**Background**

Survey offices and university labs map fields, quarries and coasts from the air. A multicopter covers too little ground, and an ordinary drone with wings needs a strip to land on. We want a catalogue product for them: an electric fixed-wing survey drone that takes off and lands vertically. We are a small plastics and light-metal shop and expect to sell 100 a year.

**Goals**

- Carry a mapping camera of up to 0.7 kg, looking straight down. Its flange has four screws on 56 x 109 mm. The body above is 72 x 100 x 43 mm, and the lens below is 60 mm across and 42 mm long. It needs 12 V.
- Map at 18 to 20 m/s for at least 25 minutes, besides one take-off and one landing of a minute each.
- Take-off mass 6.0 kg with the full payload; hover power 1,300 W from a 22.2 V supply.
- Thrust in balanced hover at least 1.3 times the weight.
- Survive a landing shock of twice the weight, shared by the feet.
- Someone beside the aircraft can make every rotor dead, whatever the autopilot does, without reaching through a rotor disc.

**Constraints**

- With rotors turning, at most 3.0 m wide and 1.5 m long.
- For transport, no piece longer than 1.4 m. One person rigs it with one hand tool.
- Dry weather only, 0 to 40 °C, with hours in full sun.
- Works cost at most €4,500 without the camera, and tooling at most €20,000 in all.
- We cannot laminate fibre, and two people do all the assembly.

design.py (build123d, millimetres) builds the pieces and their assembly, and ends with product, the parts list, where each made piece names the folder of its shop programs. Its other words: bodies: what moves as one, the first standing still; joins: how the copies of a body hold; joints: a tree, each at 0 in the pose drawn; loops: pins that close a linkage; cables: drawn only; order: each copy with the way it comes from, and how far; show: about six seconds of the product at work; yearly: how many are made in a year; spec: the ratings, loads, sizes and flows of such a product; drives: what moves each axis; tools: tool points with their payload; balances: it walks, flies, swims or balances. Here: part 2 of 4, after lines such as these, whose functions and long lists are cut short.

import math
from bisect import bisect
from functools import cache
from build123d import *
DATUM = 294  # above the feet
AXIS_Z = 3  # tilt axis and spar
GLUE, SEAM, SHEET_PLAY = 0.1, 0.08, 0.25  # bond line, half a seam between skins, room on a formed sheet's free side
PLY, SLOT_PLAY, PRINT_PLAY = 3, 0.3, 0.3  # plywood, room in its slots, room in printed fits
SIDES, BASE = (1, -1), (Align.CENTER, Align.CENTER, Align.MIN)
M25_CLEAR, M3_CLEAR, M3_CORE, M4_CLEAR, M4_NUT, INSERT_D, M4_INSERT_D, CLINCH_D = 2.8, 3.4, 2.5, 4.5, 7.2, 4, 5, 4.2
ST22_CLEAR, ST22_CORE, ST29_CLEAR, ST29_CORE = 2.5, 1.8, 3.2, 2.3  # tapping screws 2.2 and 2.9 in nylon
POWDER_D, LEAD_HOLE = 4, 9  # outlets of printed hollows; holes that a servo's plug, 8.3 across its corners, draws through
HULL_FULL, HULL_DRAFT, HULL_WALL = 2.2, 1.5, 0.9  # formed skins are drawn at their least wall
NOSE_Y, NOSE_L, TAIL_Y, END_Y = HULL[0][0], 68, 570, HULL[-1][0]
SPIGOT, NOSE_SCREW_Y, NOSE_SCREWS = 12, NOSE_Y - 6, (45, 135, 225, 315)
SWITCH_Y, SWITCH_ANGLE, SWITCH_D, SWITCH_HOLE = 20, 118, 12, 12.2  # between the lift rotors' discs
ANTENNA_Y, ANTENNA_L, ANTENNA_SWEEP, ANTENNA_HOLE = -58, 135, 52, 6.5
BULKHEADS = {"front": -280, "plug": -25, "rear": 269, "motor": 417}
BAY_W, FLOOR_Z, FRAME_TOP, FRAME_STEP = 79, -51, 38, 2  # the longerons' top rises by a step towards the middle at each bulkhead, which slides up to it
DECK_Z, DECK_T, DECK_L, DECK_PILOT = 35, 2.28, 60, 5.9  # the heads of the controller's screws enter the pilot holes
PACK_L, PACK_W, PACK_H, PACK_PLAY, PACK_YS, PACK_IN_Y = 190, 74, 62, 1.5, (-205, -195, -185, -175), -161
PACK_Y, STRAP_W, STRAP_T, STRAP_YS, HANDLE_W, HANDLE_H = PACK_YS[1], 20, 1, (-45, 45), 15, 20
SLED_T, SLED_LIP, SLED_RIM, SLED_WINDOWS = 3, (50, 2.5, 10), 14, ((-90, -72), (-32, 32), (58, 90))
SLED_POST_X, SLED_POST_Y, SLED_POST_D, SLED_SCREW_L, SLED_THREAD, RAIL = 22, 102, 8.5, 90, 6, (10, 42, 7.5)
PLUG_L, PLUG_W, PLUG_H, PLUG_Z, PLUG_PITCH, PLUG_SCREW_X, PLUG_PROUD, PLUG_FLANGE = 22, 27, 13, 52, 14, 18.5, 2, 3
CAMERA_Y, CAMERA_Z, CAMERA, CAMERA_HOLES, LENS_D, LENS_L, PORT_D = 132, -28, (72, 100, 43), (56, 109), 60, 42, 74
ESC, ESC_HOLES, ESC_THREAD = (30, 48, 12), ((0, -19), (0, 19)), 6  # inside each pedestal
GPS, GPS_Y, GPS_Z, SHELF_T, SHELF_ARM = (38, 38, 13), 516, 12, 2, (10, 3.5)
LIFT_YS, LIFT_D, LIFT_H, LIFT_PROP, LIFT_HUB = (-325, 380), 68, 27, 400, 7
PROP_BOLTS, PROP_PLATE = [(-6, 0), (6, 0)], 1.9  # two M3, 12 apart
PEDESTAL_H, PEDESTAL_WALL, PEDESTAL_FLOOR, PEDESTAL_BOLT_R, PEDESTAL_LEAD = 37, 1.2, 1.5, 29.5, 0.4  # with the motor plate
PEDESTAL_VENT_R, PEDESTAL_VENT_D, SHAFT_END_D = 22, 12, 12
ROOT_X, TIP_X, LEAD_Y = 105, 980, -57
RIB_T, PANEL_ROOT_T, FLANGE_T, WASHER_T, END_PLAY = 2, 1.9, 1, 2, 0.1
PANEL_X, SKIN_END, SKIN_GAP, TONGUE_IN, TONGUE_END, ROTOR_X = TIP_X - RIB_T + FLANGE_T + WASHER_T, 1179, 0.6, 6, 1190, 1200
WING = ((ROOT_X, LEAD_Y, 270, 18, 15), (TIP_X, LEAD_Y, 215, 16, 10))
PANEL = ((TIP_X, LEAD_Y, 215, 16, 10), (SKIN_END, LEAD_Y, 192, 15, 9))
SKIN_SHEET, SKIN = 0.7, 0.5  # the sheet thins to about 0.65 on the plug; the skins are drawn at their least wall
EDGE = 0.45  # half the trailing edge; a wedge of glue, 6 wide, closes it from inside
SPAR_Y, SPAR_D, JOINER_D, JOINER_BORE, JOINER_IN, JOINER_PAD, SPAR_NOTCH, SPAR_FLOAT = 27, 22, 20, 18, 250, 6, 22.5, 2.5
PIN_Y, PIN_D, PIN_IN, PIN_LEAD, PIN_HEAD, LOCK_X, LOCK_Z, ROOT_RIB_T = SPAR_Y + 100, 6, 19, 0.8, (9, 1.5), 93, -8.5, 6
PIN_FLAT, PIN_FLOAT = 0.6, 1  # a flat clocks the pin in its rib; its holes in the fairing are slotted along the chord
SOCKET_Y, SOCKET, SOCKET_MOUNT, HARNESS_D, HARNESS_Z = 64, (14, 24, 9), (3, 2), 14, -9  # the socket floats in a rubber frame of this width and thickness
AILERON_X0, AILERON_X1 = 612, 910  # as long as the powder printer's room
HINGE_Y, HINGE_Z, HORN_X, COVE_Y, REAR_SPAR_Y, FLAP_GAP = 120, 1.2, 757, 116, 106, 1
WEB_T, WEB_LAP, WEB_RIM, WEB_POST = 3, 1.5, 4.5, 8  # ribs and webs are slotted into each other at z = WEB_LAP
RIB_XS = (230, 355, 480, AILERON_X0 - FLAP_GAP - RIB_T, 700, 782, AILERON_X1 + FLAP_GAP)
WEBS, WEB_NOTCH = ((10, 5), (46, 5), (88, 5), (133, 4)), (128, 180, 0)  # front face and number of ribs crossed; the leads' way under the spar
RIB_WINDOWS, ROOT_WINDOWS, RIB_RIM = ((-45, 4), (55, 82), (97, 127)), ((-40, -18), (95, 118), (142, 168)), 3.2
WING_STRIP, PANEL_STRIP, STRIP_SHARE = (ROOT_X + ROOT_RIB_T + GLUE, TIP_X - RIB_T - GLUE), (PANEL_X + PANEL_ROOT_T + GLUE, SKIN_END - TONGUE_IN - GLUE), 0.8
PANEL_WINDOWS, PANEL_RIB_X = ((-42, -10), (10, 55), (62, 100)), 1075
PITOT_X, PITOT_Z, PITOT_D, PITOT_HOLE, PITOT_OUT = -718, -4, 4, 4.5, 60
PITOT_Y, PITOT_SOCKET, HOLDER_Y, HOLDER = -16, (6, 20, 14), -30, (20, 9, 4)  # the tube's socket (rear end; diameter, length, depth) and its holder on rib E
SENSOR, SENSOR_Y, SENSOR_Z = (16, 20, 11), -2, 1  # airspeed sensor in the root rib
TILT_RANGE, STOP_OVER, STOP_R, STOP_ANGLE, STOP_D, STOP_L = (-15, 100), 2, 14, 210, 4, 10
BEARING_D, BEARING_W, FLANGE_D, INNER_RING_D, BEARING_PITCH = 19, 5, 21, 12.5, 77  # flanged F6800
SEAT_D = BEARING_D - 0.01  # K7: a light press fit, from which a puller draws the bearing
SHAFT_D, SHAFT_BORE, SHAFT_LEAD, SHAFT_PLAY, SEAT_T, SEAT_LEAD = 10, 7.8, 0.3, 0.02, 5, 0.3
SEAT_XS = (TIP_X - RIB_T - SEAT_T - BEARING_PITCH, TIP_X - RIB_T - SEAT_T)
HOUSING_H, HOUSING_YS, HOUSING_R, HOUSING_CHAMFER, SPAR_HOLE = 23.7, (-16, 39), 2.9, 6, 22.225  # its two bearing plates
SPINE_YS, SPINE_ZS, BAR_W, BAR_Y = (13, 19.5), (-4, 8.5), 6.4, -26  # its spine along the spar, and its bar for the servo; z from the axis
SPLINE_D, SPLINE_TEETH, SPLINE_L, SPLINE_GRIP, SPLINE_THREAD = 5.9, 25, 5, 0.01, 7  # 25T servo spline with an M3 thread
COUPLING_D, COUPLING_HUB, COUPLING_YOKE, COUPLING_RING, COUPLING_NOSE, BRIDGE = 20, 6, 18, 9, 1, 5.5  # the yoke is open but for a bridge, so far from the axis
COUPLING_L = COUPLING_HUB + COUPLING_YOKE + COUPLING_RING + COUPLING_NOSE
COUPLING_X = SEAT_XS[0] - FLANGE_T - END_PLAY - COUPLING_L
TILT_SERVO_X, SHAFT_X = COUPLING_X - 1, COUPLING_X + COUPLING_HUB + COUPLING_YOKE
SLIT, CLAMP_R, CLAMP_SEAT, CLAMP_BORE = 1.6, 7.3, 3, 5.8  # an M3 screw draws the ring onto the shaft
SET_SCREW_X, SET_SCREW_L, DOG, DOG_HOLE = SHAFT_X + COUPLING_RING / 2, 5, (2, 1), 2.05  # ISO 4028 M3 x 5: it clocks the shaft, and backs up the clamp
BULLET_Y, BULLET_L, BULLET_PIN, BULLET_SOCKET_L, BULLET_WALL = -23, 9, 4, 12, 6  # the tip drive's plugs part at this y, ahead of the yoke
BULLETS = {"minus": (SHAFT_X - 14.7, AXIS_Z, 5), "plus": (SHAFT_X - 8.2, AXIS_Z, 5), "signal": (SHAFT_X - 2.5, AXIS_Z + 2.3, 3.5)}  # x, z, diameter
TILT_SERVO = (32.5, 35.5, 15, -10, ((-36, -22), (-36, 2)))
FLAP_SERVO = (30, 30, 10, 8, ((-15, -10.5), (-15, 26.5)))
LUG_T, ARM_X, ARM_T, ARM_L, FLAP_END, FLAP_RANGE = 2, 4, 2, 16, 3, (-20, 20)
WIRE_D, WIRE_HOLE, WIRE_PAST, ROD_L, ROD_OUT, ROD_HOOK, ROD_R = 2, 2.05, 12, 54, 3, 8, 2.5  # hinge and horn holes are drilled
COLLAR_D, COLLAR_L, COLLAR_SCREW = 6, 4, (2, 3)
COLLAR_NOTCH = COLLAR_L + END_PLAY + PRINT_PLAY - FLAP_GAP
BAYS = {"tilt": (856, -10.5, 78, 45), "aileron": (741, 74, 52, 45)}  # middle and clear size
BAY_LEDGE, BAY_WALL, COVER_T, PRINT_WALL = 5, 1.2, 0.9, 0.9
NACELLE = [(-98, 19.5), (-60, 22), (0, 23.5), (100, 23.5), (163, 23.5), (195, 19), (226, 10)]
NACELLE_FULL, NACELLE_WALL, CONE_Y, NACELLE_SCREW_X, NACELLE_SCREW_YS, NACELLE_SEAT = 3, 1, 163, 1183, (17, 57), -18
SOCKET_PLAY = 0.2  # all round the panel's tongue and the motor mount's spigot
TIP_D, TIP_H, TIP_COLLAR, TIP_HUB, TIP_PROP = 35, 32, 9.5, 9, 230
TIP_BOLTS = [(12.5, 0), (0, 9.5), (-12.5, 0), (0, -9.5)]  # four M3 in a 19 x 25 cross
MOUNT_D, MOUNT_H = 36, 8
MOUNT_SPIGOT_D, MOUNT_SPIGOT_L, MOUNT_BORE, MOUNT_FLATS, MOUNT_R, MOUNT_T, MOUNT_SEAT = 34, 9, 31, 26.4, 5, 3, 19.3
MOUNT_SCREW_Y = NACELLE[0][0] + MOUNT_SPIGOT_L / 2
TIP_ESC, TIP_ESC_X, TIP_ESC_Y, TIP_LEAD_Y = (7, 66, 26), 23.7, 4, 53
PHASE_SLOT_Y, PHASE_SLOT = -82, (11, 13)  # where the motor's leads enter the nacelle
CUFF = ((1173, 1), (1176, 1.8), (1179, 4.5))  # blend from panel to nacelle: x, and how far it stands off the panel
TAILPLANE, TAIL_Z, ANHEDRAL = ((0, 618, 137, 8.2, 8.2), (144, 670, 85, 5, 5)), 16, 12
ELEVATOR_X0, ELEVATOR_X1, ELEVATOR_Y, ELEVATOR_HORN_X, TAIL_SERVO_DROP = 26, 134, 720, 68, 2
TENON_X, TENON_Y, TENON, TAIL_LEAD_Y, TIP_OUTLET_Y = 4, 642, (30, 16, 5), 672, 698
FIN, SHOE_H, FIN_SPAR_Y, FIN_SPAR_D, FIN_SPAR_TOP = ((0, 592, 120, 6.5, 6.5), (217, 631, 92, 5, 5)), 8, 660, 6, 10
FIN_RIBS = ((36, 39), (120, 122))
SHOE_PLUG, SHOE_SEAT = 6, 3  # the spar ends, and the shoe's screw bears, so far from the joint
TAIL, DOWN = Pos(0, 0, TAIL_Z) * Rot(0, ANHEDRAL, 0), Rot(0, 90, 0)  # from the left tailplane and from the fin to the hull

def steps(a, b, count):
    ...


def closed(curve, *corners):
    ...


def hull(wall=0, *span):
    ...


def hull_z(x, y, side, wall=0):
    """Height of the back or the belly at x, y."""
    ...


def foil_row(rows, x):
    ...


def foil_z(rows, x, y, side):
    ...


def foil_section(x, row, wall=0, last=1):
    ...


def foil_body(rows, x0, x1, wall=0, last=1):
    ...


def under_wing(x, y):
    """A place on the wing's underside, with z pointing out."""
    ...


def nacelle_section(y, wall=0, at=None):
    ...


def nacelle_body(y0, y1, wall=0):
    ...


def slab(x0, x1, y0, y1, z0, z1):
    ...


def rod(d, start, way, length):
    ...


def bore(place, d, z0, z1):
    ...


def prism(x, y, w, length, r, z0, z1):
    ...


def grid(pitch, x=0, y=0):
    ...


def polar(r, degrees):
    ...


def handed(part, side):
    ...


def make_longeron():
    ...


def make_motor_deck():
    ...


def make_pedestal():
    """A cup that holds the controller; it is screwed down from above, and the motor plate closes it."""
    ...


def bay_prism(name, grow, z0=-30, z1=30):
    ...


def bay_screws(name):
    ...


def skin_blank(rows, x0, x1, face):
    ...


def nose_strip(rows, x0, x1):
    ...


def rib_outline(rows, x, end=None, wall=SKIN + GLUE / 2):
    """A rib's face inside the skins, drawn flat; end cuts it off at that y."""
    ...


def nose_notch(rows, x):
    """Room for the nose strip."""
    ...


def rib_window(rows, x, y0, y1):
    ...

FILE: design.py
def make_wing_web(number):
    """Rigid foam between the skins: it keeps them from buckling, and its slots set the ribs' places and twist."""
    y, crossed = WEBS[number - 1]
    xs = [ROOT_X + ROOT_RIB_T, *[x + RIB_T for x in RIB_XS[:crossed]]]

    def edge(x, face, rim=0):
        return face * (min(abs(foil_z(WING, x, at, face)) for at in (y, y + WEB_T)) - SKIN - GLUE - rim)
    with BuildPart() as web:
        with BuildSketch():
            Polygon(*[(x, edge(x, -1)) for x in xs], *[(x, edge(x, 1)) for x in reversed(xs)], align=None)
            for x in RIB_XS[:crossed]:
                with Locations((x + RIB_T / 2, WEB_LAP)):
                    Rectangle(RIB_T + GLUE, 20, align=(Align.CENTER, Align.MAX), mode=Mode.SUBTRACT)
            for x0, x1 in zip(xs[1:], xs[2:]):
                low, high = (edge(x1, face, WEB_RIM) for face in (-1, 1))
                length = (x1 - RIB_T - x0 - 3 * WEB_POST) / 2
                with Locations(((x0 + x1 - RIB_T) / 2, (low + high) / 2)):
                    with GridLocations(length + WEB_POST, 0, 2, 1):
                        SlotOverall(length, high - low, mode=Mode.SUBTRACT)
            if y < SOCKET_Y:
                x0, x1, top = WEB_NOTCH
                with Locations(((x0 + x1) / 2, top)):
                    RectangleRounded(x1 - x0, 30, 6, align=(Align.CENTER, Align.MAX), mode=Mode.SUBTRACT)
        extrude(amount=WEB_T)
    return web.part


def make_root_rib():
    with BuildPart() as rib:
        with BuildSketch():
            add(rib_outline(WING, ROOT_X + ROOT_RIB_T))
            for y0, y1 in ROOT_WINDOWS:
                add(rib_window(WING, ROOT_X, y0, y1), mode=Mode.SUBTRACT)
            with Locations((SENSOR_Y, SENSOR_Z)):
                Rectangle(SENSOR[1] + SLOT_PLAY, SENSOR[2] + SLOT_PLAY, mode=Mode.SUBTRACT)
            with Locations((SPAR_Y, AXIS_Z)):
                Circle(SPAR_D / 2 + GLUE, mode=Mode.SUBTRACT)
            with Locations((PIN_Y, 0)):
                Circle(PIN_D / 2 + GLUE / 2, mode=Mode.SUBTRACT)
            with Locations((PIN_Y + PIN_D / 2 - PIN_FLAT + GLUE / 2, 0)):
                Rectangle(PIN_FLAT, PIN_D, align=(Align.MIN, Align.CENTER))
            with Locations((SOCKET_Y, 0)):
                Rectangle(SOCKET[1] + 2 * GLUE, SOCKET[2] + 2 * GLUE, mode=Mode.SUBTRACT)
        extrude(amount=ROOT_RIB_T)
    return rib.part


def stop_pin():
    """Its y and z."""
    y, z = polar(STOP_R, STOP_ANGLE)
    return y, AXIS_Z + z


def make_end_rib():
    with BuildPart() as rib:
        with BuildSketch():
            add(rib_outline(WING, TIP_X))
            with Locations((0, AXIS_Z)):
                Circle(FLANGE_D / 2 + 0.2, mode=Mode.SUBTRACT)  # the outer bearing draws out through it
            with Locations(stop_pin()):
                Circle(STOP_D / 2 + GLUE, mode=Mode.SUBTRACT)
            with Locations((HINGE_Y - ROD_HOOK / 2, HINGE_Z)):
                SlotCenterToCenter(ROD_HOOK, WIRE_D + 2 * GLUE, mode=Mode.SUBTRACT)  # for the hook of the aileron's wire
        extrude(amount=RIB_T)
    return rib.part


def make_rear_spar():
    x0, x1 = AILERON_X0 - FLAP_GAP, AILERON_X1 + FLAP_GAP
    with BuildPart() as spar:
        with BuildSketch():
            Polygon(*[(x, foil_z(WING, x, REAR_SPAR_Y + RIB_T, face) - face * (SKIN + GLUE / 2)) for x, face in ((x0, -1), (x1, -1), (x1, 1), (x0, 1))], align=None)
        extrude(amount=RIB_T)
    return spar.part


def make_joiner_stop():
    """Soft foam, which gives as the spar floats. It goes in from the spar's outer end, against a gauge rod that fills the joiner's seat."""
    with BuildPart() as stop:
        with BuildSketch():
            Circle(JOINER_D / 2 - GLUE / 2)
            Circle(4, mode=Mode.SUBTRACT)
        extrude(amount=JOINER_PAD)
    return stop.part


def make_pitot_holder():
    """Lies from rib E's face outward, round the tube's socket at the origin."""
    reach = -PITOT_X - RIB_XS[4] - RIB_T
    with BuildPart() as holder:
        with BuildSketch():
            with Locations((reach - HOLDER[0] / 2, 0)):
                Rectangle(*HOLDER[:2])
            Circle(PITOT_SOCKET[0] / 2 + GLUE, mode=Mode.SUBTRACT)
        extrude(amount=HOLDER[2])
    return holder.part


def make_root_pin():
    with BuildPart() as pin:
        with BuildSketch(Plane.XZ):
            Polygon((0, 0), (PIN_D / 2 - PIN_LEAD, 0), (PIN_D / 2, PIN_LEAD), (PIN_D / 2, PIN_IN + ROOT_RIB_T), (PIN_HEAD[0] / 2, PIN_IN + ROOT_RIB_T),
                    (PIN_HEAD[0] / 2, PIN_IN + ROOT_RIB_T + PIN_HEAD[1]), (0, PIN_IN + ROOT_RIB_T + PIN_HEAD[1]), align=None)
        revolve(axis=Axis.Z)
        add(slab(-PIN_D, PIN_D, PIN_D / 2 - PIN_FLAT, PIN_D, 0, PIN_IN + ROOT_RIB_T), mode=Mode.SUBTRACT)
        add(rod(3, (-PIN_D, 0, LOCK_X - ROOT_X + PIN_IN), (1, 0, 0), 2 * PIN_D), mode=Mode.SUBTRACT)  # M3 for the wing's lock screw
    return pin.part


def servo_seat(name):
    """The servo of a bay: its sizes, and where the output leaves its case."""
    if name == "tilt":
        return TILT_SERVO, (TILT_SERVO_X, 0, AXIS_Z)
    return FLAP_SERVO, (HORN_X - ARM_X - ARM_T, HINGE_Y - ROD_L, HINGE_Z)


def bay_inside(name, wall):
    x, _, w, _ = BAYS[name]
    return foil_body(WING, x - w, x + w, wall, 0.85)


def cover_seat(name):
    """A ledge on the lower skin with four screw bosses, and a wall up to the upper skin."""
    with BuildPart() as seat:
        add((bay_inside(name, SKIN + GLUE / 2) & bay_prism(name, BAY_LEDGE + 3, -30, -2)) - bay_inside(name, SKIN + 1.7))
        add(bay_inside(name, SKIN + GLUE / 2) & bay_prism(name, BAY_WALL))
        add(bay_prism(name, 0), mode=Mode.SUBTRACT)
        add([bore(under_wing(*at), 5.6, -7.5, -1.5) for at in bay_screws(name)])
        add(bay_prism(name, BAY_LEDGE, -30, -2) - bay_inside(name, COVER_T), mode=Mode.SUBTRACT)
        add([bore(under_wing(*at), ST22_CORE, -8, 1) for at in bay_screws(name)], mode=Mode.SUBTRACT)
    return seat.part


@cache
def aileron_frame():
    (high, length, thick, mid, lugs), (x, y, z) = servo_seat("aileron")
    bx, by, bw, bl = BAYS["aileron"]
    with BuildPart() as frame:
        add(cover_seat("aileron"))
        add(bay_prism("aileron", 0.5, z + LUG_T / 2, z + LUG_T / 2 + 1.5))
        for lx, ly in lugs:
            add(rod(6, (x + lx, y + ly, z + LUG_T / 2), (0, 0, 1), 20) & bay_inside("aileron", SKIN + 0.3))
            add(rod(ST22_CORE, (x + lx, y + ly, z), (0, 0, 1), 6.5), mode=Mode.SUBTRACT)
        add(slab(x - high - 0.3, bx + bw / 2 - 1, y + mid - length / 2 - 0.3, y + mid + length / 2 + 0.3, z - thick, 30) & bay_prism("aileron", -0.2), mode=Mode.SUBTRACT)
        add(rod(LEAD_HOLE, (bx - bw / 2 - 3, y + mid, z - 2), (1, 0, 0), 10), mode=Mode.SUBTRACT)
    return frame.part


@cache
def tilt_frame():
    """Carries only the cover and the tip drive's sockets; behind its front wall it is open for the housing."""
    bx, by, bw, bl = BAYS["tilt"]
    front = by - bl / 2
    with BuildPart() as frame:
        add(cover_seat("tilt"))
        add(slab(bx - bw, bx + bw, front + 3, by + bl, AXIS_Z + SPINE_ZS[0] - 1, 30), mode=Mode.SUBTRACT)
        add(slab(bx + bw / 2 - 3, bx + bw, HOUSING_YS[0] - PRINT_PLAY, by + bl, -30, 30), mode=Mode.SUBTRACT)
        for x, z, d in BULLETS.values():
            add(rod(d + 2.6, (x, BULLET_Y - BULLET_SOCKET_L, z), (0, 1, 0), BULLET_WALL))
        add([rod(d + GLUE, (x, BULLET_Y, z), (0, -1, 0), BULLET_SOCKET_L + 1) for x, z, d in BULLETS.values()], mode=Mode.SUBTRACT)
    return frame.part


def make_servo_frame(name, side):
    return handed(tilt_frame() if name == "tilt" else aileron_frame(), side)


def make_servo_cover(name, side):
    x, y, w, length = BAYS[name]
    with BuildPart() as cover:
        add(foil_body(WING, x - w, x + w) & bay_prism(name, BAY_LEDGE - 0.3, -30, -2))
        add(foil_body(WING, x - w, x + w, COVER_T, 0.85), mode=Mode.SUBTRACT)
        add([bore(under_wing(*at), ST22_CLEAR, -3, 1) for at in bay_screws(name)], mode=Mode.SUBTRACT)
        if name == "aileron":
            add(prism(HORN_X - ARM_T / 2, HINGE_Y - ROD_L, ARM_T + 2, 19, 1.5, -30, 0), mode=Mode.SUBTRACT)
    return handed(cover.part, side)


def flap_section(rows, x, hinge_y, hinge_z, wall=0):
    r = (foil_z(rows, x, hinge_y, 1) - foil_z(rows, x, hinge_y, -1)) / 2 - 0.2
    trail = sum(foil_row(rows, x)[:2])
    share = 1 if not wall else (r - wall - 0.6) / (r - EDGE)
    nose = Edge.make_three_point_arc(*[(x, hinge_y + dy, hinge_z + dz) for dy, dz in ((0, r - wall), (wall - r, 0), (0, wall - r))])
    return closed(nose, *[(x, hinge_y + (trail - hinge_y) * share, hinge_z * (1 - share) + face * EDGE) for face in (-1, 1)])


def flap(rows, x0, x1, hinge_y, hinge_z, horn_x):
    """A hollow control surface with a round nose, closed ends that bear on the wire, and a horn below the hinge."""
    with BuildPart() as surface:
        add(Solid.make_loft([flap_section(rows, x, hinge_y, hinge_z) for x in (x0, x1)], ruled=True))
        with BuildSketch(Plane.YZ.offset(horn_x)):
            with Locations((hinge_y, hinge_z - ARM_L)):
                Circle(3)
            Polygon((hinge_y - 3, hinge_z - ARM_L), (hinge_y + 2.4, hinge_z - ARM_L - 1.8), (hinge_y + 16, hinge_z), (hinge_y + 1, hinge_z), align=None)
            with Locations((hinge_y, hinge_z - ARM_L)):
                Circle(WIRE_HOLE / 2, mode=Mode.SUBTRACT)
        extrude(amount=-ARM_T)
        for span in ((x0 + FLAP_END, horn_x - ARM_T - 1), (horn_x + 1, x1 - COLLAR_NOTCH - FLAP_END)):
            add(Solid.make_loft([flap_section(rows, x, hinge_y, hinge_z, PRINT_WALL) for x in span], ruled=True), mode=Mode.SUBTRACT)
        add(rod(WIRE_HOLE, (x0, hinge_y, hinge_z), (1, 0, 0), x1 - x0), mode=Mode.SUBTRACT)
        add(rod(WIRE_D + 0.5, (horn_x - ARM_T - 2, hinge_y, hinge_z), (1, 0, 0), ARM_T + 4), mode=Mode.SUBTRACT)
        add(slab(x1 - COLLAR_NOTCH, x1, hinge_y - 10, hinge_y + COLLAR_D / 2 + 0.4, -20, 20), mode=Mode.SUBTRACT)  # for the wire's collar
        for x, way, deep in ((x0, 1, FLAP_END), (x1, -1, FLAP_END + COLLAR_NOTCH)):  # powder outlets
            add(rod(POWDER_D, (x, hinge_y + 6.5, hinge_z), (way, 0, 0), deep + 0.5), mode=Mode.SUBTRACT)
    return surface.part


def make_aileron(side):
    return handed(flap(WING, AILERON_X0, AILERON_X1, HINGE_Y, HINGE_Z, HORN_X), side)


def make_wire(length):
    """A hinge wire: its hook lies sunk in the tip, and a collar keeps it from drawing out."""
    with BuildPart() as wire:
        with BuildLine(Plane.YZ) as path:
            FilletPolyline((0, 0), (0, length - WIRE_D / 2), (ROD_HOOK, length - WIRE_D / 2), radius=ROD_R)
        with BuildSketch():
            Circle(WIRE_D / 2)
        sweep(path=path.line)
    return wire.part


def make_pushrod():
    with BuildPart() as pushrod:
        with BuildLine() as path:
            FilletPolyline((-ROD_HOOK, 0), (0, 0), (0, -ROD_L), (-ROD_HOOK, -ROD_L), radius=ROD_R)
        with BuildSketch(Plane.YZ.offset(-ROD_HOOK)):
            Circle(WIRE_D / 2)
        sweep(path=path.line)
    return pushrod.part


# ---- Tilt joint

def bar_xs():
    middle = TILT_SERVO_X + TILT_SERVO[4][0][0]
    return middle - BAR_W / 2, middle + BAR_W / 2


def housing_outline():
    """Seen from above: the spine along the spar, the servo's bar and the two bearing plates."""
    (bar0, bar1), (inner, outer), (front, rear), (face, back) = bar_xs(), SEAT_XS, HOUSING_YS, SPINE_YS
    with BuildSketch() as outline:
        Polygon((bar0, BAR_Y), (bar1, BAR_Y), (bar1, face), (inner, face), (inner, front), (inner + SEAT_T, front), (inner + SEAT_T, face), (outer, face), (outer, front),
                (outer + SEAT_T, front), (outer + SEAT_T, rear), (outer, rear), (outer, back), (inner + SEAT_T, back), (inner + SEAT_T, rear), (inner, rear), (inner, back), (bar0, back), align=None)
        fillet(outline.vertices().filter_by(lambda v: face - 1 < v.Y < back + 1 and v.X > bar0 + 1), HOUSING_R)
    return outline.sketch


@cache
def tilt_housing():
    """One piece holds both bearings and the servo in line, and is bonded to the spar; z is measured from the tilt axis."""
    (bar0, bar1), (inner, outer), top, end = bar_xs(), SEAT_XS, HOUSING_H / 2, SEAT_XS[1] + SEAT_T
    with BuildPart() as housing:
        extrude(housing_outline(), top, both=True)
        for x0, x1 in ((bar0, inner), (inner + SEAT_T, outer)):
            add([slab(x0, x1, BAR_Y, HOUSING_YS[1], z, way * top) for z, way in zip(SPINE_ZS, (-1, 1))], mode=Mode.SUBTRACT)
        add(slab(bar0, bar1 + HOUSING_R, BAR_Y, SPINE_YS[0], -top, LUG_T / 2), mode=Mode.SUBTRACT)  # seat of the servo's lugs
        with BuildSketch(Plane.YZ.offset(bar0)):
            with Locations((SPAR_Y, 0)):
                Circle(SPAR_HOLE / 2)
        extrude(amount=end - bar0, mode=Mode.SUBTRACT)
        with BuildSketch(Plane.YZ.offset(inner)):
            Circle(SEAT_D / 2)
            with Locations(*[(y, top) for y in HOUSING_YS]):  # the upper corners clear the skin
                RegularPolygon(HOUSING_CHAMFER, 4)
        extrude(amount=end - inner, mode=Mode.SUBTRACT)
        add(Solid.make_cone(SEAT_D / 2 + SEAT_LEAD, SEAT_D / 2, SEAT_LEAD, Plane((end, 0, 0), z_dir=(-1, 0, 0))), mode=Mode.SUBTRACT)
        add(rod(STOP_D + GLUE, (outer, *polar(STOP_R, STOP_ANGLE)), (1, 0, 0), SEAT_T), mode=Mode.SUBTRACT)
        add([rod(2, (TILT_SERVO_X + x, y, 0), (0, 0, 1), top) for x, y in TILT_SERVO[4]], mode=Mode.SUBTRACT)  # two M2
    return housing.part


def make_tilt_housing(side):
    return handed(tilt_housing(), side)


def spline_points(play=0):
    return [polar(SPLINE_D / 2 + play - 0.3 * (k % 2), 90 + 180 * k / SPLINE_TEETH) for k in range(2 * SPLINE_TEETH)]


def make_coupling():
    """Splined hub, open yoke for the leads, and slit clamp ring; in hover +x points down."""
    r, socket, ring, nose = COUPLING_D / 2, (SHAFT_D + SHAFT_PLAY) / 2, SHAFT_X - COUPLING_X, COUPLING_L - COUPLING_NOSE
    screws = SET_SCREW_X - COUPLING_X
    with BuildPart() as coupling:
        with BuildSketch(Plane.XZ):
            Polygon((0, 0), (r - 0.5, 0), (r, 0.5), (r, nose - 0.5), (r - 0.5, nose), (INNER_RING_D / 2, nose), (INNER_RING_D / 2, COUPLING_L),
                    (socket + SHAFT_LEAD, COUPLING_L), (socket, COUPLING_L - SHAFT_LEAD), (socket, COUPLING_HUB), (0, COUPLING_HUB), align=None)
        revolve(axis=Axis.Z)
        with BuildSketch():
            Polygon(*spline_points(-SPLINE_GRIP), align=None)
        extrude(amount=COUPLING_HUB, mode=Mode.SUBTRACT)
        add(slab(-r, BRIDGE, -r, r, COUPLING_HUB, ring), mode=Mode.SUBTRACT)
        add(slab(-SLIT / 2, SLIT / 2, -r, 0, ring, COUPLING_L), mode=Mode.SUBTRACT)
        add([rod(d, (x, -CLAMP_R, screws), (1, 0, 0), 2 * r) for d, x in ((3, -r), (M3_CLEAR, 0), (CLAMP_BORE, CLAMP_SEAT))], mode=Mode.SUBTRACT)  # M3 clamp screw
        add(rod(3, (0, 0, screws), (1, 0, 0), r), mode=Mode.SUBTRACT)  # M3 set screw
    return coupling.part


def make_tilt_shaft():
    with BuildPart() as shaft:
        with BuildSketch():
            Circle(SHAFT_D / 2)
            Circle(SHAFT_BORE / 2, mode=Mode.SUBTRACT)
        extrude(amount=TONGUE_END - SHAFT_X)
        chamfer(shaft.edges().filter_by(GeomType.CIRCLE), SHAFT_LEAD)  # lead-in outside, no edge for the leads inside
        add(rod(DOG_HOLE, (-SHAFT_D, 0, SET_SCREW_X - SHAFT_X), (1, 0, 0), 2 * SHAFT_D), mode=Mode.SUBTRACT)  # one wall serves the left wing, one the right
        add(rod(WIRE_D, (0, 0, NACELLE_SCREW_X - SHAFT_X), (0, 1, 0), SHAFT_D), mode=Mode.SUBTRACT)
    return shaft.part


def make_thrust_washer():
    with BuildPart() as washer:
        with BuildSketch():
            Circle(INNER_RING_D / 2)
            Circle(SHAFT_D / 2 + 0.1, mode=Mode.SUBTRACT)
        extrude(amount=WASHER_T)
    return washer.part


# ---- Panel and nacelle, drawn as in cruise

def stop_notch():
    """Where the stop pin swings through the panel's lower skin."""
    return prism(PANEL_X - 3, 0, 2 * (3 + PANEL_ROOT_T + 1), 2 * STOP_R, 2, -30, 0)


def make_panel_skin(side, face):
    with BuildPart() as skin:
        add(skin_blank(PANEL, PANEL_X, SKIN_END, face))
        if face < 0:
            add(stop_notch(), mode=Mode.SUBTRACT)
    return handed(skin.part, side)


def make_panel_strip(side):
    return handed(nose_strip(PANEL, *PANEL_STRIP), side)


def make_panel_root_rib():
    first, last = STOP_ANGLE + 90 - TILT_RANGE[1] - STOP_OVER, STOP_ANGLE + 90 - TILT_RANGE[0] + STOP_OVER
    with BuildPart() as rib:
        with BuildSketch():
            add(rib_outline(PANEL, PANEL_X + PANEL_ROOT_T))
            with Locations((0, AXIS_Z)):
                Circle(SHAFT_D / 2 + GLUE / 2, mode=Mode.SUBTRACT)
                SlotArc(Edge.make_circle(STOP_R, start_angle=first, end_angle=last), STOP_D + 0.4, mode=Mode.SUBTRACT)  # for the stop pin
        extrude(amount=PANEL_ROOT_T)
    return rib.part


def make_panel_rib():
    x = PANEL_RIB_X + RIB_T
    with BuildPart() as rib:
        with BuildSketch():
            add(rib_outline(PANEL, x))
            add(nose_notch(PANEL, x), mode=Mode.SUBTRACT)
            for y0, y1 in PANEL_WINDOWS:
                add(rib_window(PANEL, x, y0, y1), mode=Mode.SUBTRACT)
            with Locations((0, AXIS_Z)):
                Circle(SHAFT_D / 2 + GLUE, mode=Mode.SUBTRACT)
        extrude(amount=RIB_T)
    return rib.part


def make_tip_rib(side):
    x0 = SKIN_END - TONGUE_IN
    with BuildPart() as rib:
        add(foil_body(PANEL, SKIN_END + SKIN_GAP, TONGUE_END))
        add(foil_body(PANEL, x0, SKIN_END + 1, SKIN + GLUE / 2, 0.96))
        room = foil_body(PANEL, x0 - 1, TONGUE_END - 1.2, 1.7, 0.88)
        add(room.cut(slab(x0 - 2, TONGUE_END, -8, NACELLE_SCREW_YS[0] + 4, -20, 20), slab(x0 - 2, TONGUE_END, NACELLE_SCREW_YS[1] - 4, NACELLE_SCREW_YS[1] + 4, -20, 20)), mode=Mode.SUBTRACT)
        add(rod(SHAFT_D + GLUE, (x0, 0, AXIS_Z), (1, 0, 0), 20), mode=Mode.SUBTRACT)
        add(rod(WIRE_D + GLUE, (NACELLE_SCREW_X, 0, AXIS_Z), (0, 0, 1), 20), mode=Mode.SUBTRACT)
        add([rod(ST29_CORE, (NACELLE_SCREW_X, y, 4), (0, 0, -1), 20) for y in NACELLE_SCREW_YS], mode=Mode.SUBTRACT)
    return handed(rib.part, side)


@cache
def nacelle():
    front, to_nacelle = NACELLE[0][0], Pos(-ROTOR_X, 0, -AXIS_Z)
    screws = [(NACELLE_SCREW_X - ROTOR_X, y) for y in NACELLE_SCREW_YS]
    with BuildPart() as body:
        add(nacelle_body(front, CONE_Y))
        add(prism(0, TIP_ESC_Y, 2 * TIP_ESC_X, TIP_ESC[1], 1, -TIP_ESC[2] / 2 + 2, TIP_ESC[2] / 2 - 2) & slab(15, 40, -100, 100, -20, 20))  # pad for the controller
        add(to_nacelle * Solid.make_loft([foil_section(x, foil_row(PANEL, x), -proud) for x, proud in CUFF]))
        socket = to_nacelle * foil_body(PANEL, SKIN_END - 10, TONGUE_END + 1.2 + SOCKET_PLAY, -1.2 - SOCKET_PLAY)
        room = nacelle_body(front + MOUNT_SPIGOT_L + 1, CONE_Y + 1, NACELLE_WALL).cut(socket).cut(*[rod(8.5, (x, y, -8), (0, 0, -1), 20) for x, y in screws])
        add(room, mode=Mode.SUBTRACT)
        add(to_nacelle * foil_body(PANEL, SKIN_END - 11, TONGUE_END + SOCKET_PLAY, -SOCKET_PLAY), mode=Mode.SUBTRACT)
        add(to_nacelle * foil_body(PANEL, SKIN_END - 11, SKIN_END + SKIN_GAP, -SHEET_PLAY), mode=Mode.SUBTRACT)
        add(rod(MOUNT_SPIGOT_D + 2 * SOCKET_PLAY, (0, front, 0), (0, 1, 0), MOUNT_SPIGOT_L + 2) & slab(-20, 20, front, front + MOUNT_SPIGOT_L + 1.5, -20, 20), mode=Mode.SUBTRACT)
        for x, y in screws:
            add([rod(ST29_CLEAR, (x, y, -5), (0, 0, -1), 25), rod(6.4, (x, y, NACELLE_SEAT), (0, 0, -1), 10)], mode=Mode.SUBTRACT)
        for way in SIDES:  # the motor mount's screws
            add([rod(M25_CLEAR, (0, MOUNT_SCREW_Y, 0), (0, 0, way), 25), rod(5.2, (0, MOUNT_SCREW_Y, way * MOUNT_SEAT), (0, 0, way), 5)], mode=Mode.SUBTRACT)
        add([rod(SHAFT_D, (-15, 0, 0), (1, 0, 0), 10), rod(SHAFT_D, (15, TIP_LEAD_Y, 0), (1, 0, 0), 10)], mode=Mode.SUBTRACT)  # cable ways
        with BuildSketch(Plane.YZ.offset(15)):
            with Locations((PHASE_SLOT_Y, 0)):
                RectangleRounded(*PHASE_SLOT, 3)
        extrude(amount=10, mode=Mode.SUBTRACT)
    return body.part


def make_nacelle(side):
    return handed(nacelle(), side)


def make_nacelle_cone():
    end = NACELLE[-1][0]
    with BuildPart() as cone:
        add(nacelle_body(CONE_Y, end))
        add(nacelle_body(CONE_Y + 2, end - NACELLE_WALL, NACELLE_WALL + 0.1), mode=Mode.SUBTRACT)
        extrude(Face(nacelle_section(CONE_Y, NACELLE_WALL + GLUE)), 8, dir=(0, -1, 0))
        extrude(Face(nacelle_section(CONE_Y + 3, 2 * NACELLE_WALL + GLUE, CONE_Y)), 12, dir=(0, -1, 0), mode=Mode.SUBTRACT)
        add(rod(10, (0, end - 3, 0), (0, 1, 0), 4), mode=Mode.SUBTRACT)  # air outlet and drain
    return cone.part


def mount_pocket():
    """Two flats leave wall for the threads of the nacelle's screws."""
    with BuildSketch(Plane.XY.offset(-MOUNT_T)) as pocket:
        Circle(MOUNT_BORE / 2)
        Rectangle(MOUNT_D, MOUNT_FLATS, mode=Mode.INTERSECT)
        fillet(pocket.vertices().filter_by(lambda v: abs(v.Y) > 1), MOUNT_R)
    return pocket.sketch


def make_motor_mount():
    end = -MOUNT_H - MOUNT_SPIGOT_L
    with BuildPart() as mount:
        with BuildSketch(Plane.XZ):
            Polygon((SHAFT_END_D / 2, 0), (SHAFT_END_D / 2, end), (MOUNT_SPIGOT_D / 2 - 0.5, end), (MOUNT_SPIGOT_D / 2, end + 0.5),
                    (MOUNT_SPIGOT_D / 2, -MOUNT_H), (MOUNT_D / 2, -MOUNT_H), (MOUNT_D / 2, 0), align=None)
        revolve(axis=Axis.Z)
        extrude(mount_pocket(), end, mode=Mode.SUBTRACT)
        with Locations(*TIP_BOLTS):
            Hole(M3_CLEAR / 2, MOUNT_T)
        add(rod(2.5, (0, -MOUNT_D, NACELLE[0][0] - MOUNT_H - MOUNT_SCREW_Y), (0, 1, 0), 2 * MOUNT_D), mode=Mode.SUBTRACT)  # two M2.5
    return mount.part


# ---- Tail

def tenon(play=0):
    return slab(TENON_X - play, TENON_X + TENON[0], TENON_Y - TENON[1] / 2 - play, TENON_Y + TENON[1] / 2 + play, -TENON[2] / 2 - play, TENON[2] / 2 + play)


def make_tail_cone():
    with BuildPart() as cone:
        add(hull(0, TAIL_Y, END_Y))
        add(hull(HULL_WALL + GLUE, TAIL_Y - SPIGOT, TAIL_Y))
        bosses = [slab(-40, 40, TENON_Y - TENON[1] / 2 - 1.5, TENON_Y + TENON[1] / 2 + 1.5, TAIL_Z - 10, TAIL_Z + 3), rod(FIN_SPAR_D + 3, (0, FIN_SPAR_Y, -30), (0, 0, 1), 80)]
        add(hull(HULL_WALL + 0.1, TAIL_Y + 2, END_Y - 2).cut(*bosses), mode=Mode.SUBTRACT)
        add(hull(2 * HULL_WALL + 0.4, TAIL_Y - SPIGOT - 1, TAIL_Y + 3), mode=Mode.SUBTRACT)
        front = GPS_Y - GPS[1] / 2  # shelf of the satellite receiver, with an arm to the shell's sides
        add(slab(-50, 50, TAIL_Y - SPIGOT, TAIL_Y, GPS_Z - SHELF_T, GPS_Z) & hull(HULL_WALL + 0.6, TAIL_Y - SPIGOT, TAIL_Y))
        add(slab(-GPS[0] / 2, GPS[0] / 2, front, TAIL_Y, GPS_Z - SHELF_T, GPS_Z))
        add(slab(-60, 60, front, front + SHELF_ARM[0], GPS_Z - SHELF_ARM[1], GPS_Z) & hull(HULL_WALL + GLUE))
        add(rod(FIN_SPAR_D + GLUE, (0, FIN_SPAR_Y, FIN_SPAR_TOP), (0, 0, -1), 50), mode=Mode.SUBTRACT)
        for side in SIDES:
            ways = [TAIL * tenon(GLUE), TAIL * rod(LEAD_HOLE, (8, TAIL_LEAD_Y, -1), (1, 0, 0), 30)]
            add([way if side > 0 else way.mirror(Plane.YZ) for way in ways], mode=Mode.SUBTRACT)
    return cone.part


def tail_servo_seat():
    drop = math.radians(TAIL_SERVO_DROP)
    return ELEVATOR_HORN_X - ARM_X - ARM_T, ELEVATOR_Y - ROD_L * math.cos(drop), -ROD_L * math.sin(drop)


@cache
def tailplane():
    tip, cove = TAILPLANE[1][0], ELEVATOR_Y - 5.8
    (high, length, thick, mid, lugs), (x, y, z) = FLAP_SERVO, tail_servo_seat()
    with BuildPart() as plane:
        add(foil_body(TAILPLANE, 1, tip))
        core = foil_body(TAILPLANE, 2, tip - 1.5, PRINT_WALL, 0.8) & slab(0, tip, 0, cove - 1.2, -20, 20)
        block = slab(0, x + 10.5, y + mid - length / 2 - 1.8, y + mid + length / 2 + 1.8, -20, 20)
        bosses = [prism(x + lx, y + ly, 10, 10.6, 2, -20, 20) for lx, ly in lugs]
        room = core.cut(TAIL.inverse() * hull(-GLUE - 1.5, TAIL_Y, END_Y), slab(0, TENON_X + TENON[0] + 2, 0, y, -20, 20), block, *bosses)
        add([room, rod(POWDER_D, (tip - 3, TIP_OUTLET_Y, 0), (1, 0, 0), 4)], mode=Mode.SUBTRACT)
        add(TAIL.inverse() * hull(-GLUE, TAIL_Y, END_Y), mode=Mode.SUBTRACT)
        add(tenon())
        add(slab(ELEVATOR_X0 - FLAP_GAP, ELEVATOR_X1 + FLAP_GAP, cove, END_Y, -20, 20), mode=Mode.SUBTRACT)
        add(rod(WIRE_HOLE, (0, ELEVATOR_Y, 0), (1, 0, 0), tip), mode=Mode.SUBTRACT)
        with BuildSketch(Plane.YZ.offset(tip)):  # for the hook of the wire
            with Locations((ELEVATOR_Y + ROD_HOOK / 2, 0)):
                SlotCenterToCenter(ROD_HOOK, WIRE_D + PRINT_PLAY)
        extrude(amount=-ROD_R - WIRE_D / 2, mode=Mode.SUBTRACT)
        # servo pocket, open below
        add(slab(x - high - 0.3, x + 0.3, y + mid - length / 2 - 0.3, y + mid + length / 2 + 0.3, -20, z + thick / 2 + 0.2), mode=Mode.SUBTRACT)
        add(slab(x, x + 9, y - 7, y + 7, -20, z + 4.6), mode=Mode.SUBTRACT)
        for lx, ly in lugs:
            add([prism(x + lx, y + ly, 7, 7.6, 1, -20, z + LUG_T / 2), rod(ST22_CORE, (x + lx, y + ly, z), (0, 0, 1), 6)], mode=Mode.SUBTRACT)
        add(rod(LEAD_HOLE, (8, TAIL_LEAD_Y, -1), (1, 0, 0), 30), mode=Mode.SUBTRACT)
    return plane.part


def make_tailplane(side):
    return handed(tailplane(), side)

def make_elevator(side):
    return handed(flap(TAILPLANE, ELEVATOR_X0, ELEVATOR_X1, ELEVATOR_Y, 0, ELEVATOR_HORN_X), side)


def make_fin():
    end = FIN[1][0] - SHOE_H
    with BuildPart() as fin:
        add(foil_body(FIN, -8, end))
        for x0, x1 in zip((-9, *(rib[1] for rib in FIN_RIBS)), (*(rib[0] for rib in FIN_RIBS), end + 1)):
            add(foil_body(FIN, x0, x1, PRINT_WALL, 0.88), mode=Mode.SUBTRACT)
        add(DOWN.inverse() * hull(-GLUE, TAIL_Y, END_Y), mode=Mode.SUBTRACT)
        add(rod(FIN_SPAR_D + GLUE, (0, FIN_SPAR_Y, 0), (1, 0, 0), end), mode=Mode.SUBTRACT)
        add([rod(POWDER_D + 0.5, (x - 1, FIN_SPAR_Y - 16, 0), (1, 0, 0), 5) for x, _ in FIN_RIBS], mode=Mode.SUBTRACT)
    return fin.part


def make_fin_shoe():
    """The rear foot: bare nylon, held by one screw in the end of the fin's spar."""
    end = FIN[1][0] - SHOE_H
    with BuildPart() as shoe:
        add(foil_body(FIN, end, FIN[1][0]))
        extrude(Face(foil_section(end, foil_row(FIN, end), PRINT_WALL + 0.15, 0.62)) & slab(end - 1, end + 1, FIN_SPAR_Y - 20, END_Y, -10, 10), SHOE_PLUG, dir=(-1, 0, 0))
        add([rod(FIN_SPAR_D + GLUE, (end - SHOE_SEAT, FIN_SPAR_Y, 0), (-1, 0, 0), SHOE_PLUG), rod(M3_CLEAR, (end - SHOE_SEAT, FIN_SPAR_Y, 0), (1, 0, 0), SHOE_H),
             rod(6.2, (end + SHOE_SEAT, FIN_SPAR_Y, 0), (1, 0, 0), SHOE_H)], mode=Mode.SUBTRACT)
    return shoe.part


# ---- Bought parts


def make_screw(kind, d, length):
    head, high, key = {"cap": {2: (3.8, 2, 1.5), 3: (5.5, 3, 2.5)}, "button": {2.5: (4.7, 1.4, 1.5), 3: (5.7, 1.65, 2), 4: (7.6, 2.2, 2.5)}, "flanged": {3: (6.9, 1.65, 2)},
                       "tapping": {2.2: (4.2, 1.8, 0), 2.9: (5.5, 2.4, 0)}}[kind][d]
    tip = (0.1 * d, 0.8 * d) if kind == "tapping" else (0.38 * d, 0.12 * d)
    crown = {"cap": [(head / 2, 0.9 * high), (0.45 * head, high)], "button": [(head / 2, 0.15 * high), (0.455 * head, 0.4 * high), (0.22 * head, high)],
             "flanged": [(head / 2, 0.4 * high), (0.38 * head, 0.4 * high), (0.19 * head, high)], "tapping": [(head / 2, 0.58 * high), (0.33 * head, high)]}[kind]
    with BuildPart() as screw:
        with BuildSketch(Plane.XZ):
            Polygon((0, -length), (tip[0], -length), (d / 2, tip[1] - length), (d / 2, 0), (head / 2, 0), *crown, (0, high), align=None)
        revolve(axis=Axis.Z)
        with BuildSketch(Plane.XY.offset(high)):
            if key:
                RegularPolygon(key / 2, 6, major_radius=False)
            else:
                Rectangle(d, d / 4)
                Rectangle(d / 4, d)
        extrude(amount=-0.55 * high, mode=Mode.SUBTRACT)
    return screw.part


def make_tube(d, inside, length):
    with BuildPart() as tube:
        with BuildSketch():
            Circle(d / 2)
            Circle(inside / 2, mode=Mode.SUBTRACT)
        extrude(amount=length)
    return tube.part


def make_insert(d, thread, length):
    with BuildPart() as insert:
        with BuildSketch():
            Circle(d / 2)
            Circle(thread / 2, mode=Mode.SUBTRACT)
        extrude(amount=-length)
    return insert.part


def make_thumb_screw(d, length, head, high):
    with BuildPart() as screw:
        with BuildSketch():
            Circle(head / 2)
            with PolarLocations(head / 2, 12):
                Circle(head / 20, mode=Mode.SUBTRACT)
        extrude(amount=high)
        add(rod(d, (0, 0, 0), (0, 0, -1), length))
    return screw.part


def make_clinch_nut():
    with BuildPart() as nut:
        Cylinder(3.15, 1.5, align=BASE)
        add(rod(CLINCH_D, (0, 0, 0), (0, 0, -1), 0.9))
        Hole(1.5, 3)
    return nut.part


def make_outer_ring():
    """Its flange lies below z = 0."""
    with BuildPart() as ring:
        Cylinder(BEARING_D / 2, BEARING_W - FLANGE_T, align=BASE)
        add(rod(FLANGE_D, (0, 0, 0), (0, 0, -1), FLANGE_T))
        Hole(INNER_RING_D / 2 + 0.4, BEARING_W)
    return ring.part


def make_bullet(d, male):
    """A sleeved contact that mates across z = 0: the plug lies above, with its pin in the socket."""
    with BuildPart() as bullet:
        add(rod(d, (0, 0, 0), (0, 0, 1 if male else -1), BULLET_L if male else BULLET_SOCKET_L))
        add(rod(0.7 * d + 0.02 * male, (0, 0, 0), (0, 0, -1), BULLET_PIN), mode=Mode.ADD if male else Mode.SUBTRACT)
    return bullet.part


def make_lock_nut():
    with BuildPart() as nut:
        with BuildSketch():
            RegularPolygon(3.5, 6, major_radius=False)
        extrude(amount=3.2)
        with Locations((0, 0, 3.2)):
            Cone(3.3, 2.8, 1.8, align=BASE)
        Hole(2, 6)
    return nut.part


def make_dowel(d, length):
    with BuildPart() as dowel:
        Cylinder(d / 2, length, align=BASE)
        chamfer(dowel.edges().filter_by(GeomType.CIRCLE), d / 10)
    return dowel.part


def make_set_screw(d, length, key, tip):
    """tip is the diameter and length of a dog point; a flat point has no length."""
    shoulder = tip[1] or (d - tip[0]) / 2
    with BuildPart() as screw:
        with BuildSketch(Plane.XZ):
            Polygon((0, 0), (0, -length), (tip[0] / 2, -length), *([(tip[0] / 2, shoulder - length)] if tip[1] else []), (d / 2, shoulder - length), (d / 2, -d / 10), (0.4 * d, 0), align=None)
        revolve(axis=Axis.Z)
        with BuildSketch():
            RegularPolygon(key / 2, 6, major_radius=False)
        extrude(amount=-0.4 * length, mode=Mode.SUBTRACT)
    return screw.part


def make_collar():
    """Its set screw lies along +x."""
    with BuildPart() as collar:
        add(make_tube(COLLAR_D, WIRE_HOLE, COLLAR_L))
        add(rod(COLLAR_SCREW[0], (0, 0, COLLAR_L / 2), (1, 0, 0), COLLAR_D), mode=Mode.SUBTRACT)
    return collar.part


def make_motor_base(d, high, deep, bolts, vents=()):
    with BuildPart() as base:
        Cylinder(d / 2, deep, align=BASE)
        Cylinder(d * 0.14, high - 4, align=BASE)  # bearing tube
        Hole(d * 0.07 + 0.1, high)
        with Locations(*bolts):
            Hole(1.5, deep)
        for x, y in vents:
            add(rod(PEDESTAL_VENT_D, (x, y, 0), (0, 0, 1), deep), mode=Mode.SUBTRACT)
    return base.part


def make_motor_windings(d, high, deep):
    with BuildPart() as windings:
        with BuildSketch(Plane.XY.offset(deep + 1)):
            Circle(d / 2 - 3.3)
            Circle(d * 0.14, mode=Mode.SUBTRACT)
            with PolarLocations(d * 0.4, 12):
                Rectangle(d * 0.3, d * 0.035, mode=Mode.SUBTRACT)
        extrude(amount=high - deep - 6.5)
    return windings.part


def make_motor_bell(d, high, deep, collar=0):
    with BuildPart() as bell:
        with BuildSketch(Plane.XY.offset(deep + 0.6)):
            Circle(d / 2)
            Circle(d / 2 - 3, mode=Mode.SUBTRACT)  # steel ring with its magnets
        extrude(amount=high - deep - 2)
        with BuildSketch(Plane.XY.offset(high - 2)):
            Circle(d / 2)
            with PolarLocations(d * 0.31, 6, 30):
                RectangleRounded(d * 0.19, d * 0.17, d * 0.04, mode=Mode.SUBTRACT)
        extrude(amount=2)
        chamfer(bell.edges().group_by(Axis.Z)[-1].sort_by(SortBy.LENGTH)[-1], 0.8)
        add([rod(d * 0.14, (0, 0, 0.5), (0, 0, 1), high - 1), rod(d * 0.3, (0, 0, high - 3.8), (0, 0, 1), 3)])
        if collar:  # propeller adapter with an M5 stud
            add([rod(13, (0, 0, high), (0, 0, 1), collar), rod(5, (0, 0, high), (0, 0, 1), collar + TIP_HUB + 6)])
        else:
            add(rod(4, (0, 0, high), (0, 0, 1), LIFT_HUB - 2))
            add([rod(3, (x, y, high), (0, 0, -1), 4) for x, y in PROP_BOLTS], mode=Mode.SUBTRACT)
    return bell.part


def make_propeller(d, hub, side):
    """Two twisted blades; stations are shares of the radius and of the widest chord, with half the thickness and the angle."""
    lift = d == LIFT_PROP
    stations = ((0.04, 0.34, 2.6, 0), (0.15, 0.62, 1.9, 9), (0.33, 1, 1.6, 17), (0.55, 0.9, 1.2, 12), (0.78, 0.64, 0.8, 9), (0.93, 0.4, 0.6, 7), (1, 0.14, 0.4, 6))
    chord, steep = (40, 1) if lift else (22, 1.9)
    with BuildPart() as propeller:
        sections = [Wire([Edge.make_ellipse(chord * wide / 2, thick, Plane((r * d / 2, 0, hub / 2), x_dir=(0, *polar(1, angle * steep)), z_dir=(1, 0, 0)))]) for r, wide, thick, angle in stations]
        blade = Solid.make_loft(sections)
        Cylinder(12 if lift else 8, hub, align=BASE)
        add([blade, blade.rotate(Axis.Z, 180)])
        Hole(2.05 if lift else 2.55, 2 * hub)
        if lift:
            with Locations(*PROP_BOLTS):
                Hole(1.6, 2 * hub)
    return handed(propeller.part, side)


def make_prop_plate():
    with BuildPart() as plate:
        with BuildSketch():
            Circle(11)
            with Locations(*PROP_BOLTS):
                Circle(1.6, mode=Mode.SUBTRACT)
        extrude(amount=PROP_PLATE)
    return plate.part


def make_cone_nut():
    with BuildPart() as nut:
        with BuildSketch(Plane.XZ):
            Polygon((2.5, 0), (6, 0), (6, 3), (4.5, 8), (1.2, 12), (0, 12), (0, 7.5), (2.5, 7.5), align=None)
        revolve(axis=Axis.Z)
        add(rod(1.5, (0, -6, 9), (0, 1, 0), 12), mode=Mode.SUBTRACT)
    return nut.part


def make_servo_case(servo):
    """The output leaves at the origin toward +x."""
    high, length, thick, mid, lugs = servo
    with BuildPart() as case:
        with Locations((-high / 2, mid, 0)):
            Box(high, length, thick)
        fillet(case.edges().filter_by(Axis.X), 1)
        with BuildSketch():
            for x, y in lugs:
                with Locations((x, y)):
                    Circle(3)
                with Locations((max(x, 1 - high), min(max(y, mid - length / 2), mid + length / 2))):
                    Rectangle(6, 6)
            with Locations(*lugs):
                Circle(1.2, mode=Mode.SUBTRACT)
        extrude(amount=LUG_T / 2, both=True)
        add(rod(thick * 0.45 + 0.2, (0, 0, 0), (-1, 0, 0), 6), mode=Mode.SUBTRACT)
    return case.part


def make_tilt_output():
    with BuildPart() as output:
        add(rod(TILT_SERVO[2] * 0.45, (0, 0, -5.8), (0, 0, 1), 6.3))
        with BuildSketch():
            Polygon(*spline_points(), align=None)
        extrude(amount=SPLINE_L + 1)
        add(rod(3, (0, 0, SPLINE_L + 1), (0, 0, -1), SPLINE_THREAD), mode=Mode.SUBTRACT)
    return output.part


def make_servo_arm():
    with BuildPart() as arm:
        add([rod(FLAP_SERVO[2] * 0.45, (-5.8, 0, 0), (1, 0, 0), 7), rod(7.5, (0.8, 0, 0), (1, 0, 0), ARM_X + ARM_T - 0.8), rod(4, (ARM_X, 0, 0), (1, 0, 0), ARM_T + 1.2)])
        with BuildSketch(Plane.YZ.offset(ARM_X)):
            Polygon((-3.2, 0), (-2.6, -ARM_L), (2.6, -ARM_L), (3.2, 0), align=None)
            with Locations((0, -ARM_L)):
                Circle(2.6)
                Circle(WIRE_D / 2 + 0.03, mode=Mode.SUBTRACT)
        extrude(amount=ARM_T)
    return arm.part


def make_case(size, r=2):
    with BuildPart() as case:
        Box(*size)
        fillet(case.edges().filter_by(Axis.Y), r)
    return case.part


def make_lift_controller():
    with BuildPart() as controller:
        add(make_case(ESC))
        with Locations(*[(x, 0, ESC[2] / 2) for x in steps(-10, 10, 5)]):  # cooling fins
            Box(2, ESC[1], 6, mode=Mode.SUBTRACT)
        add([rod(3, (x, y, -ESC[2] / 2), (0, 0, 1), ESC_THREAD) for x, y in ESC_HOLES], mode=Mode.SUBTRACT)
    return controller.part


def make_strap():
    """Runs round the pack and through a groove of the sled; z = 0 is the sled's underside."""
    groove = STRAP_T + PRINT_PLAY
    inside = PACK_H + SLED_T - groove
    with BuildPart() as strap:
        with BuildSketch(Plane.XZ):
            with Locations((0, groove + inside / 2)):
                RectangleRounded(PACK_W + 2 * STRAP_T, inside + 2 * STRAP_T, 1.2)
                Rectangle(PACK_W, inside, mode=Mode.SUBTRACT)
        extrude(amount=STRAP_W / 2, both=True)
    return strap.part


def make_handle():
    """A loop of webbing, sewn to the top of both straps."""
    inner, outer = STRAP_YS[1] - STRAP_W / 2, STRAP_YS[1] + STRAP_W / 2
    half = [(outer, 0), (inner, 0), (inner - HANDLE_H / 2, HANDLE_H - STRAP_T)]
    under = half + [(-y, z) for y, z in reversed(half)]
    with BuildPart() as handle:
        with BuildSketch(Plane.YZ):
            Polygon(*[(y + math.copysign(STRAP_T / 2, y), z + STRAP_T) for y, z in under], *reversed(under), align=None)
        extrude(amount=HANDLE_W / 2, both=True)
    return handle.part


def make_connector(size, male):
    """A block that mates across y = 0: the plug lies toward +y, with a nose that enters the socket."""
    length, w, h = size
    with BuildPart() as connector:
        with Locations((0, length / 2 if male else -length / 2, 0)):
            Box(w, length, h)
        wall = 1.49 if male else 1.5
        add(slab(wall - w / 2, w / 2 - wall, -length / 2, 0, wall - h / 2, h / 2 - wall), mode=Mode.ADD if male else Mode.SUBTRACT)
    return connector.part


def make_panel_socket():
    """The battery's socket; its flange, with two M3 nuts, lies behind the bulkhead."""
    with BuildPart() as socket:
        with BuildSketch(Plane.XZ.offset(PLUG_PROUD + PLY)):
            SlotOverall(2 * PLUG_SCREW_X + PLUG_H, PLUG_H)
            with GridLocations(2 * PLUG_SCREW_X, 0, 2, 1):
                Circle(1.5, mode=Mode.SUBTRACT)
            Rectangle(PLUG_W - 1, PLUG_H, mode=Mode.SUBTRACT)
        extrude(amount=PLUG_FLANGE)
        add(make_connector((PLUG_L, PLUG_W, PLUG_H), False))
    return socket.part


def make_instrument(size, holes, tower):
    """A case on a flange with four holes; tower is the lens below (negative) or the sensor cube above."""
    with BuildPart() as case:
        with BuildSketch():
            RectangleRounded(size[0], size[1], 4)
        extrude(amount=size[2])
        with BuildSketch():
            RectangleRounded(max(size[0], holes[0] + 7), max(size[1], holes[1] + 7), 3.5)
            with Locations(*grid(holes)):
                Circle(1.6, mode=Mode.SUBTRACT)
        extrude(amount=2)
        if tower < 0:
            add(rod(LENS_D, (0, 0, 0), (0, 0, -1), -tower))
            add(rod(LENS_D - 14, (0, 0, tower), (0, 0, 1), 2), mode=Mode.SUBTRACT)
        else:
            add(prism(0, 0, 38, 38, 6, size[2], size[2] + tower))
        add([rod(6.2, (x, y, 2), (0, 0, 1), size[2]) for x, y in grid(holes)], mode=Mode.SUBTRACT)
    return case.part


def make_switch():
    with BuildPart() as switch:
        add([rod(SWITCH_D + 5, (0, 0, 0), (0, 0, 1), 2.5), rod(SWITCH_D, (0, 0, -18), (0, 0, 1), 25)])
        fillet(switch.edges().group_by(Axis.Z)[-1], 1.5)
    return switch.part


def make_antenna():
    way = Vector(0, polar(1, ANTENNA_SWEEP)[1], -polar(1, ANTENNA_SWEEP)[0])
    with BuildPart() as antenna:
        add([rod(6.3, (0, 0, 7), (0, 0, -1), 8), rod(11, (0, 0, 0), (0, 0, -1), 8)])  # SMA socket and foot
        with Locations((0, 0, -9)):
            Sphere(6)
        add(Solid.make_cone(5, 2.5, ANTENNA_L, Plane((0, 0, -9), z_dir=way)))
    return antenna.part


def make_pitot():
    """Its rear end plugs into the socket."""
    with BuildPart() as pitot:
        Cylinder(PITOT_D / 2, PITOT_Y - PITOT_SOCKET[1] + PITOT_SOCKET[2] - LEAD_Y + PITOT_OUT, align=BASE)
        fillet(pitot.edges().group_by(Axis.Z)[-1], 1.1)
        Hole(0.7, 200)
    return pitot.part


def make_pitot_socket():
    d, length, deep = PITOT_SOCKET
    with BuildPart() as socket:
        Cylinder(d / 2, length, align=BASE)
        add(rod(PITOT_D, (0, 0, length), (0, 0, -1), deep), mode=Mode.SUBTRACT)
    return socket.part


# ---- Places

CRAFT = Pos(0, 0, DATUM)
HOVER = CRAFT * Pos(0, 0, AXIS_Z) * Rot(-90, 0, 0) * Pos(0, 0, -AXIS_Z)  # panel pieces, leading edge up
HANDS = {1: "Left", -1: "Right"}
LIFT_TURNS, TIP_TURN = (18, -40), 18
MOTOR_Z, SLED_Z = DECK_Z + PEDESTAL_H, FLOOR_Z + PLY
LIFT_DEEP, TIP_DEEP = 5, 8  # thickness of the motors' bases
PLUG_Y = BULKHEADS["plug"] - PLUG_PROUD
ESC_Z, PACK_TOP, SHOE_Z = DECK_Z + PEDESTAL_FLOOR, SLED_Z + SLED_T + PACK_H, SHOE_H - FIN[1][0]
BELLY_Z = hull_z(0, ANTENNA_Y, -1)
UNDER = Rot(180, 0, 0)


def at(x, y, z):
    return CRAFT * Pos(x, y, z)


def across(side, x, thick):
    """A flat piece that stands across the span, from x outward."""
    return Plane.YZ.offset(x if side > 0 else -x - thick).location


def upright(y):
    """A plywood piece that stands across the hull, from y aft."""
    return CRAFT * Plane.XZ.offset(-y - PLY).location


def spanwise(side, y, thick):
    """A flat piece that stands along the span, from y aft."""
    return CRAFT * Plane.XZ.offset(-y - thick / 2).location * Rot(0, 90 - 90 * side, 0) * Pos(0, 0, -thick / 2)


def axial(side, x, y=0, z=AXIS_Z, way=1):
    """z points along the span, outward for way = 1; y stays aft."""
    return Plane((side * x, y, z), x_dir=(0, 0, -side * way), z_dir=(side * way, 0, 0)).location


def clocked(side, x):
    """On the tilt axis, with z outward and x down."""
    return CRAFT * axial(side, x) * Rot(0, 0, 90 - 90 * side)


def bullet_at(side, name):
    x, z, _ = BULLETS[name]
    return at(side * x, BULLET_Y, z) * Rot(-90, 0, 0)


def flipped(side, x, y, z):
    return Pos(side * x, y, z) * Rot(0, 90 - 90 * side, 0)


def mirrored(side, place):
    p, n = place.position, Plane(place).z_dir
    return Plane((side * p.X, p.Y, p.Z), z_dir=(side * n.X, n.Y, n.Z)).location


def nacelle_at(side):
    return HOVER * Pos(side * ROTOR_X, 0, AXIS_Z)


def tip_motor_at(side, z=0):
    return nacelle_at(side) * Pos(0, NACELLE[0][0] - MOUNT_H - z, 0) * Rot(90, 0, 0)


def lift_at(k, z=0):
    return at(0, LIFT_YS[k], MOTOR_Z + z)


def tail_at(side):
    return at(0, 0, TAIL_Z) * Rot(0, side * ANHEDRAL, 0)


# Control surfaces: name, side, frame, servo output, hinge y and z, horn x, drop of the servo below the hinge
FLAPS = [(f"{HANDS[s].lower()} aileron", s, CRAFT, servo_seat("aileron")[1], HINGE_Y, HINGE_Z, HORN_X, 0) for s in SIDES] \
    + [(f"{HANDS[s].lower()} elevator", s, tail_at(s), tail_servo_seat(), ELEVATOR_Y, 0, ELEVATOR_HORN_X, TAIL_SERVO_DROP) for s in SIDES]
AILERON_WIRE = (RIB_XS[3] - WIRE_PAST, TIP_X - RIB_XS[3] + WIRE_PAST)  # start and length
ELEVATOR_WIRE = (ELEVATOR_X0 - 7, TAILPLANE[1][0] - ELEVATOR_X0 + 7)
COLLARS = [frame * axial(s, end + FLAP_GAP - END_PLAY - COLLAR_L, y, z) * Rot(0, 0, 90 - 90 * s)
           for (_, s, frame, _, y, z, *_), end in zip(FLAPS, (AILERON_X1, AILERON_X1, ELEVATOR_X1, ELEVATOR_X1))]
BEARING_FACES = ((SEAT_XS[0], 1), (SEAT_XS[1] + SEAT_T, -1))  # the flanges bear on the housing's two far faces
SPAR_L, CARRY_L, FIN_SPAR_L = round(TIP_X - RIB_T - ROOT_X), round(2 * (ROOT_X - SPAR_FLOAT)), FIN_SPAR_TOP - SHOE_Z - SHOE_SEAT

if __name__ == "__main__":
    cap, button, tapping = ((lambda d, length, kind=kind: make_screw(kind, d, length)) for kind in ("cap", "button", "tapping"))
    longeron, deck, pedestal, controller, strap, lock_nut = make_longeron(), make_motor_deck(), make_pedestal(), make_lift_controller(), make_strap(), make_lock_nut()
    m3_insert, m4_insert, clinch_nut = make_insert(INSERT_D, 3, 4), make_insert(M4_INSERT_D, 4, SLED_THREAD), make_clinch_nut()
    m3x6, m3x8, m3x12, m4x30, m25x6, m2x8 = button(3, 6), button(3, 8), cap(3, 12), button(4, 30), button(2.5, 6), cap(2, 8)
    st22, st29, st29_long = tapping(2.2, 6.5), tapping(2.9, 9.5), tapping(2.9, 16)
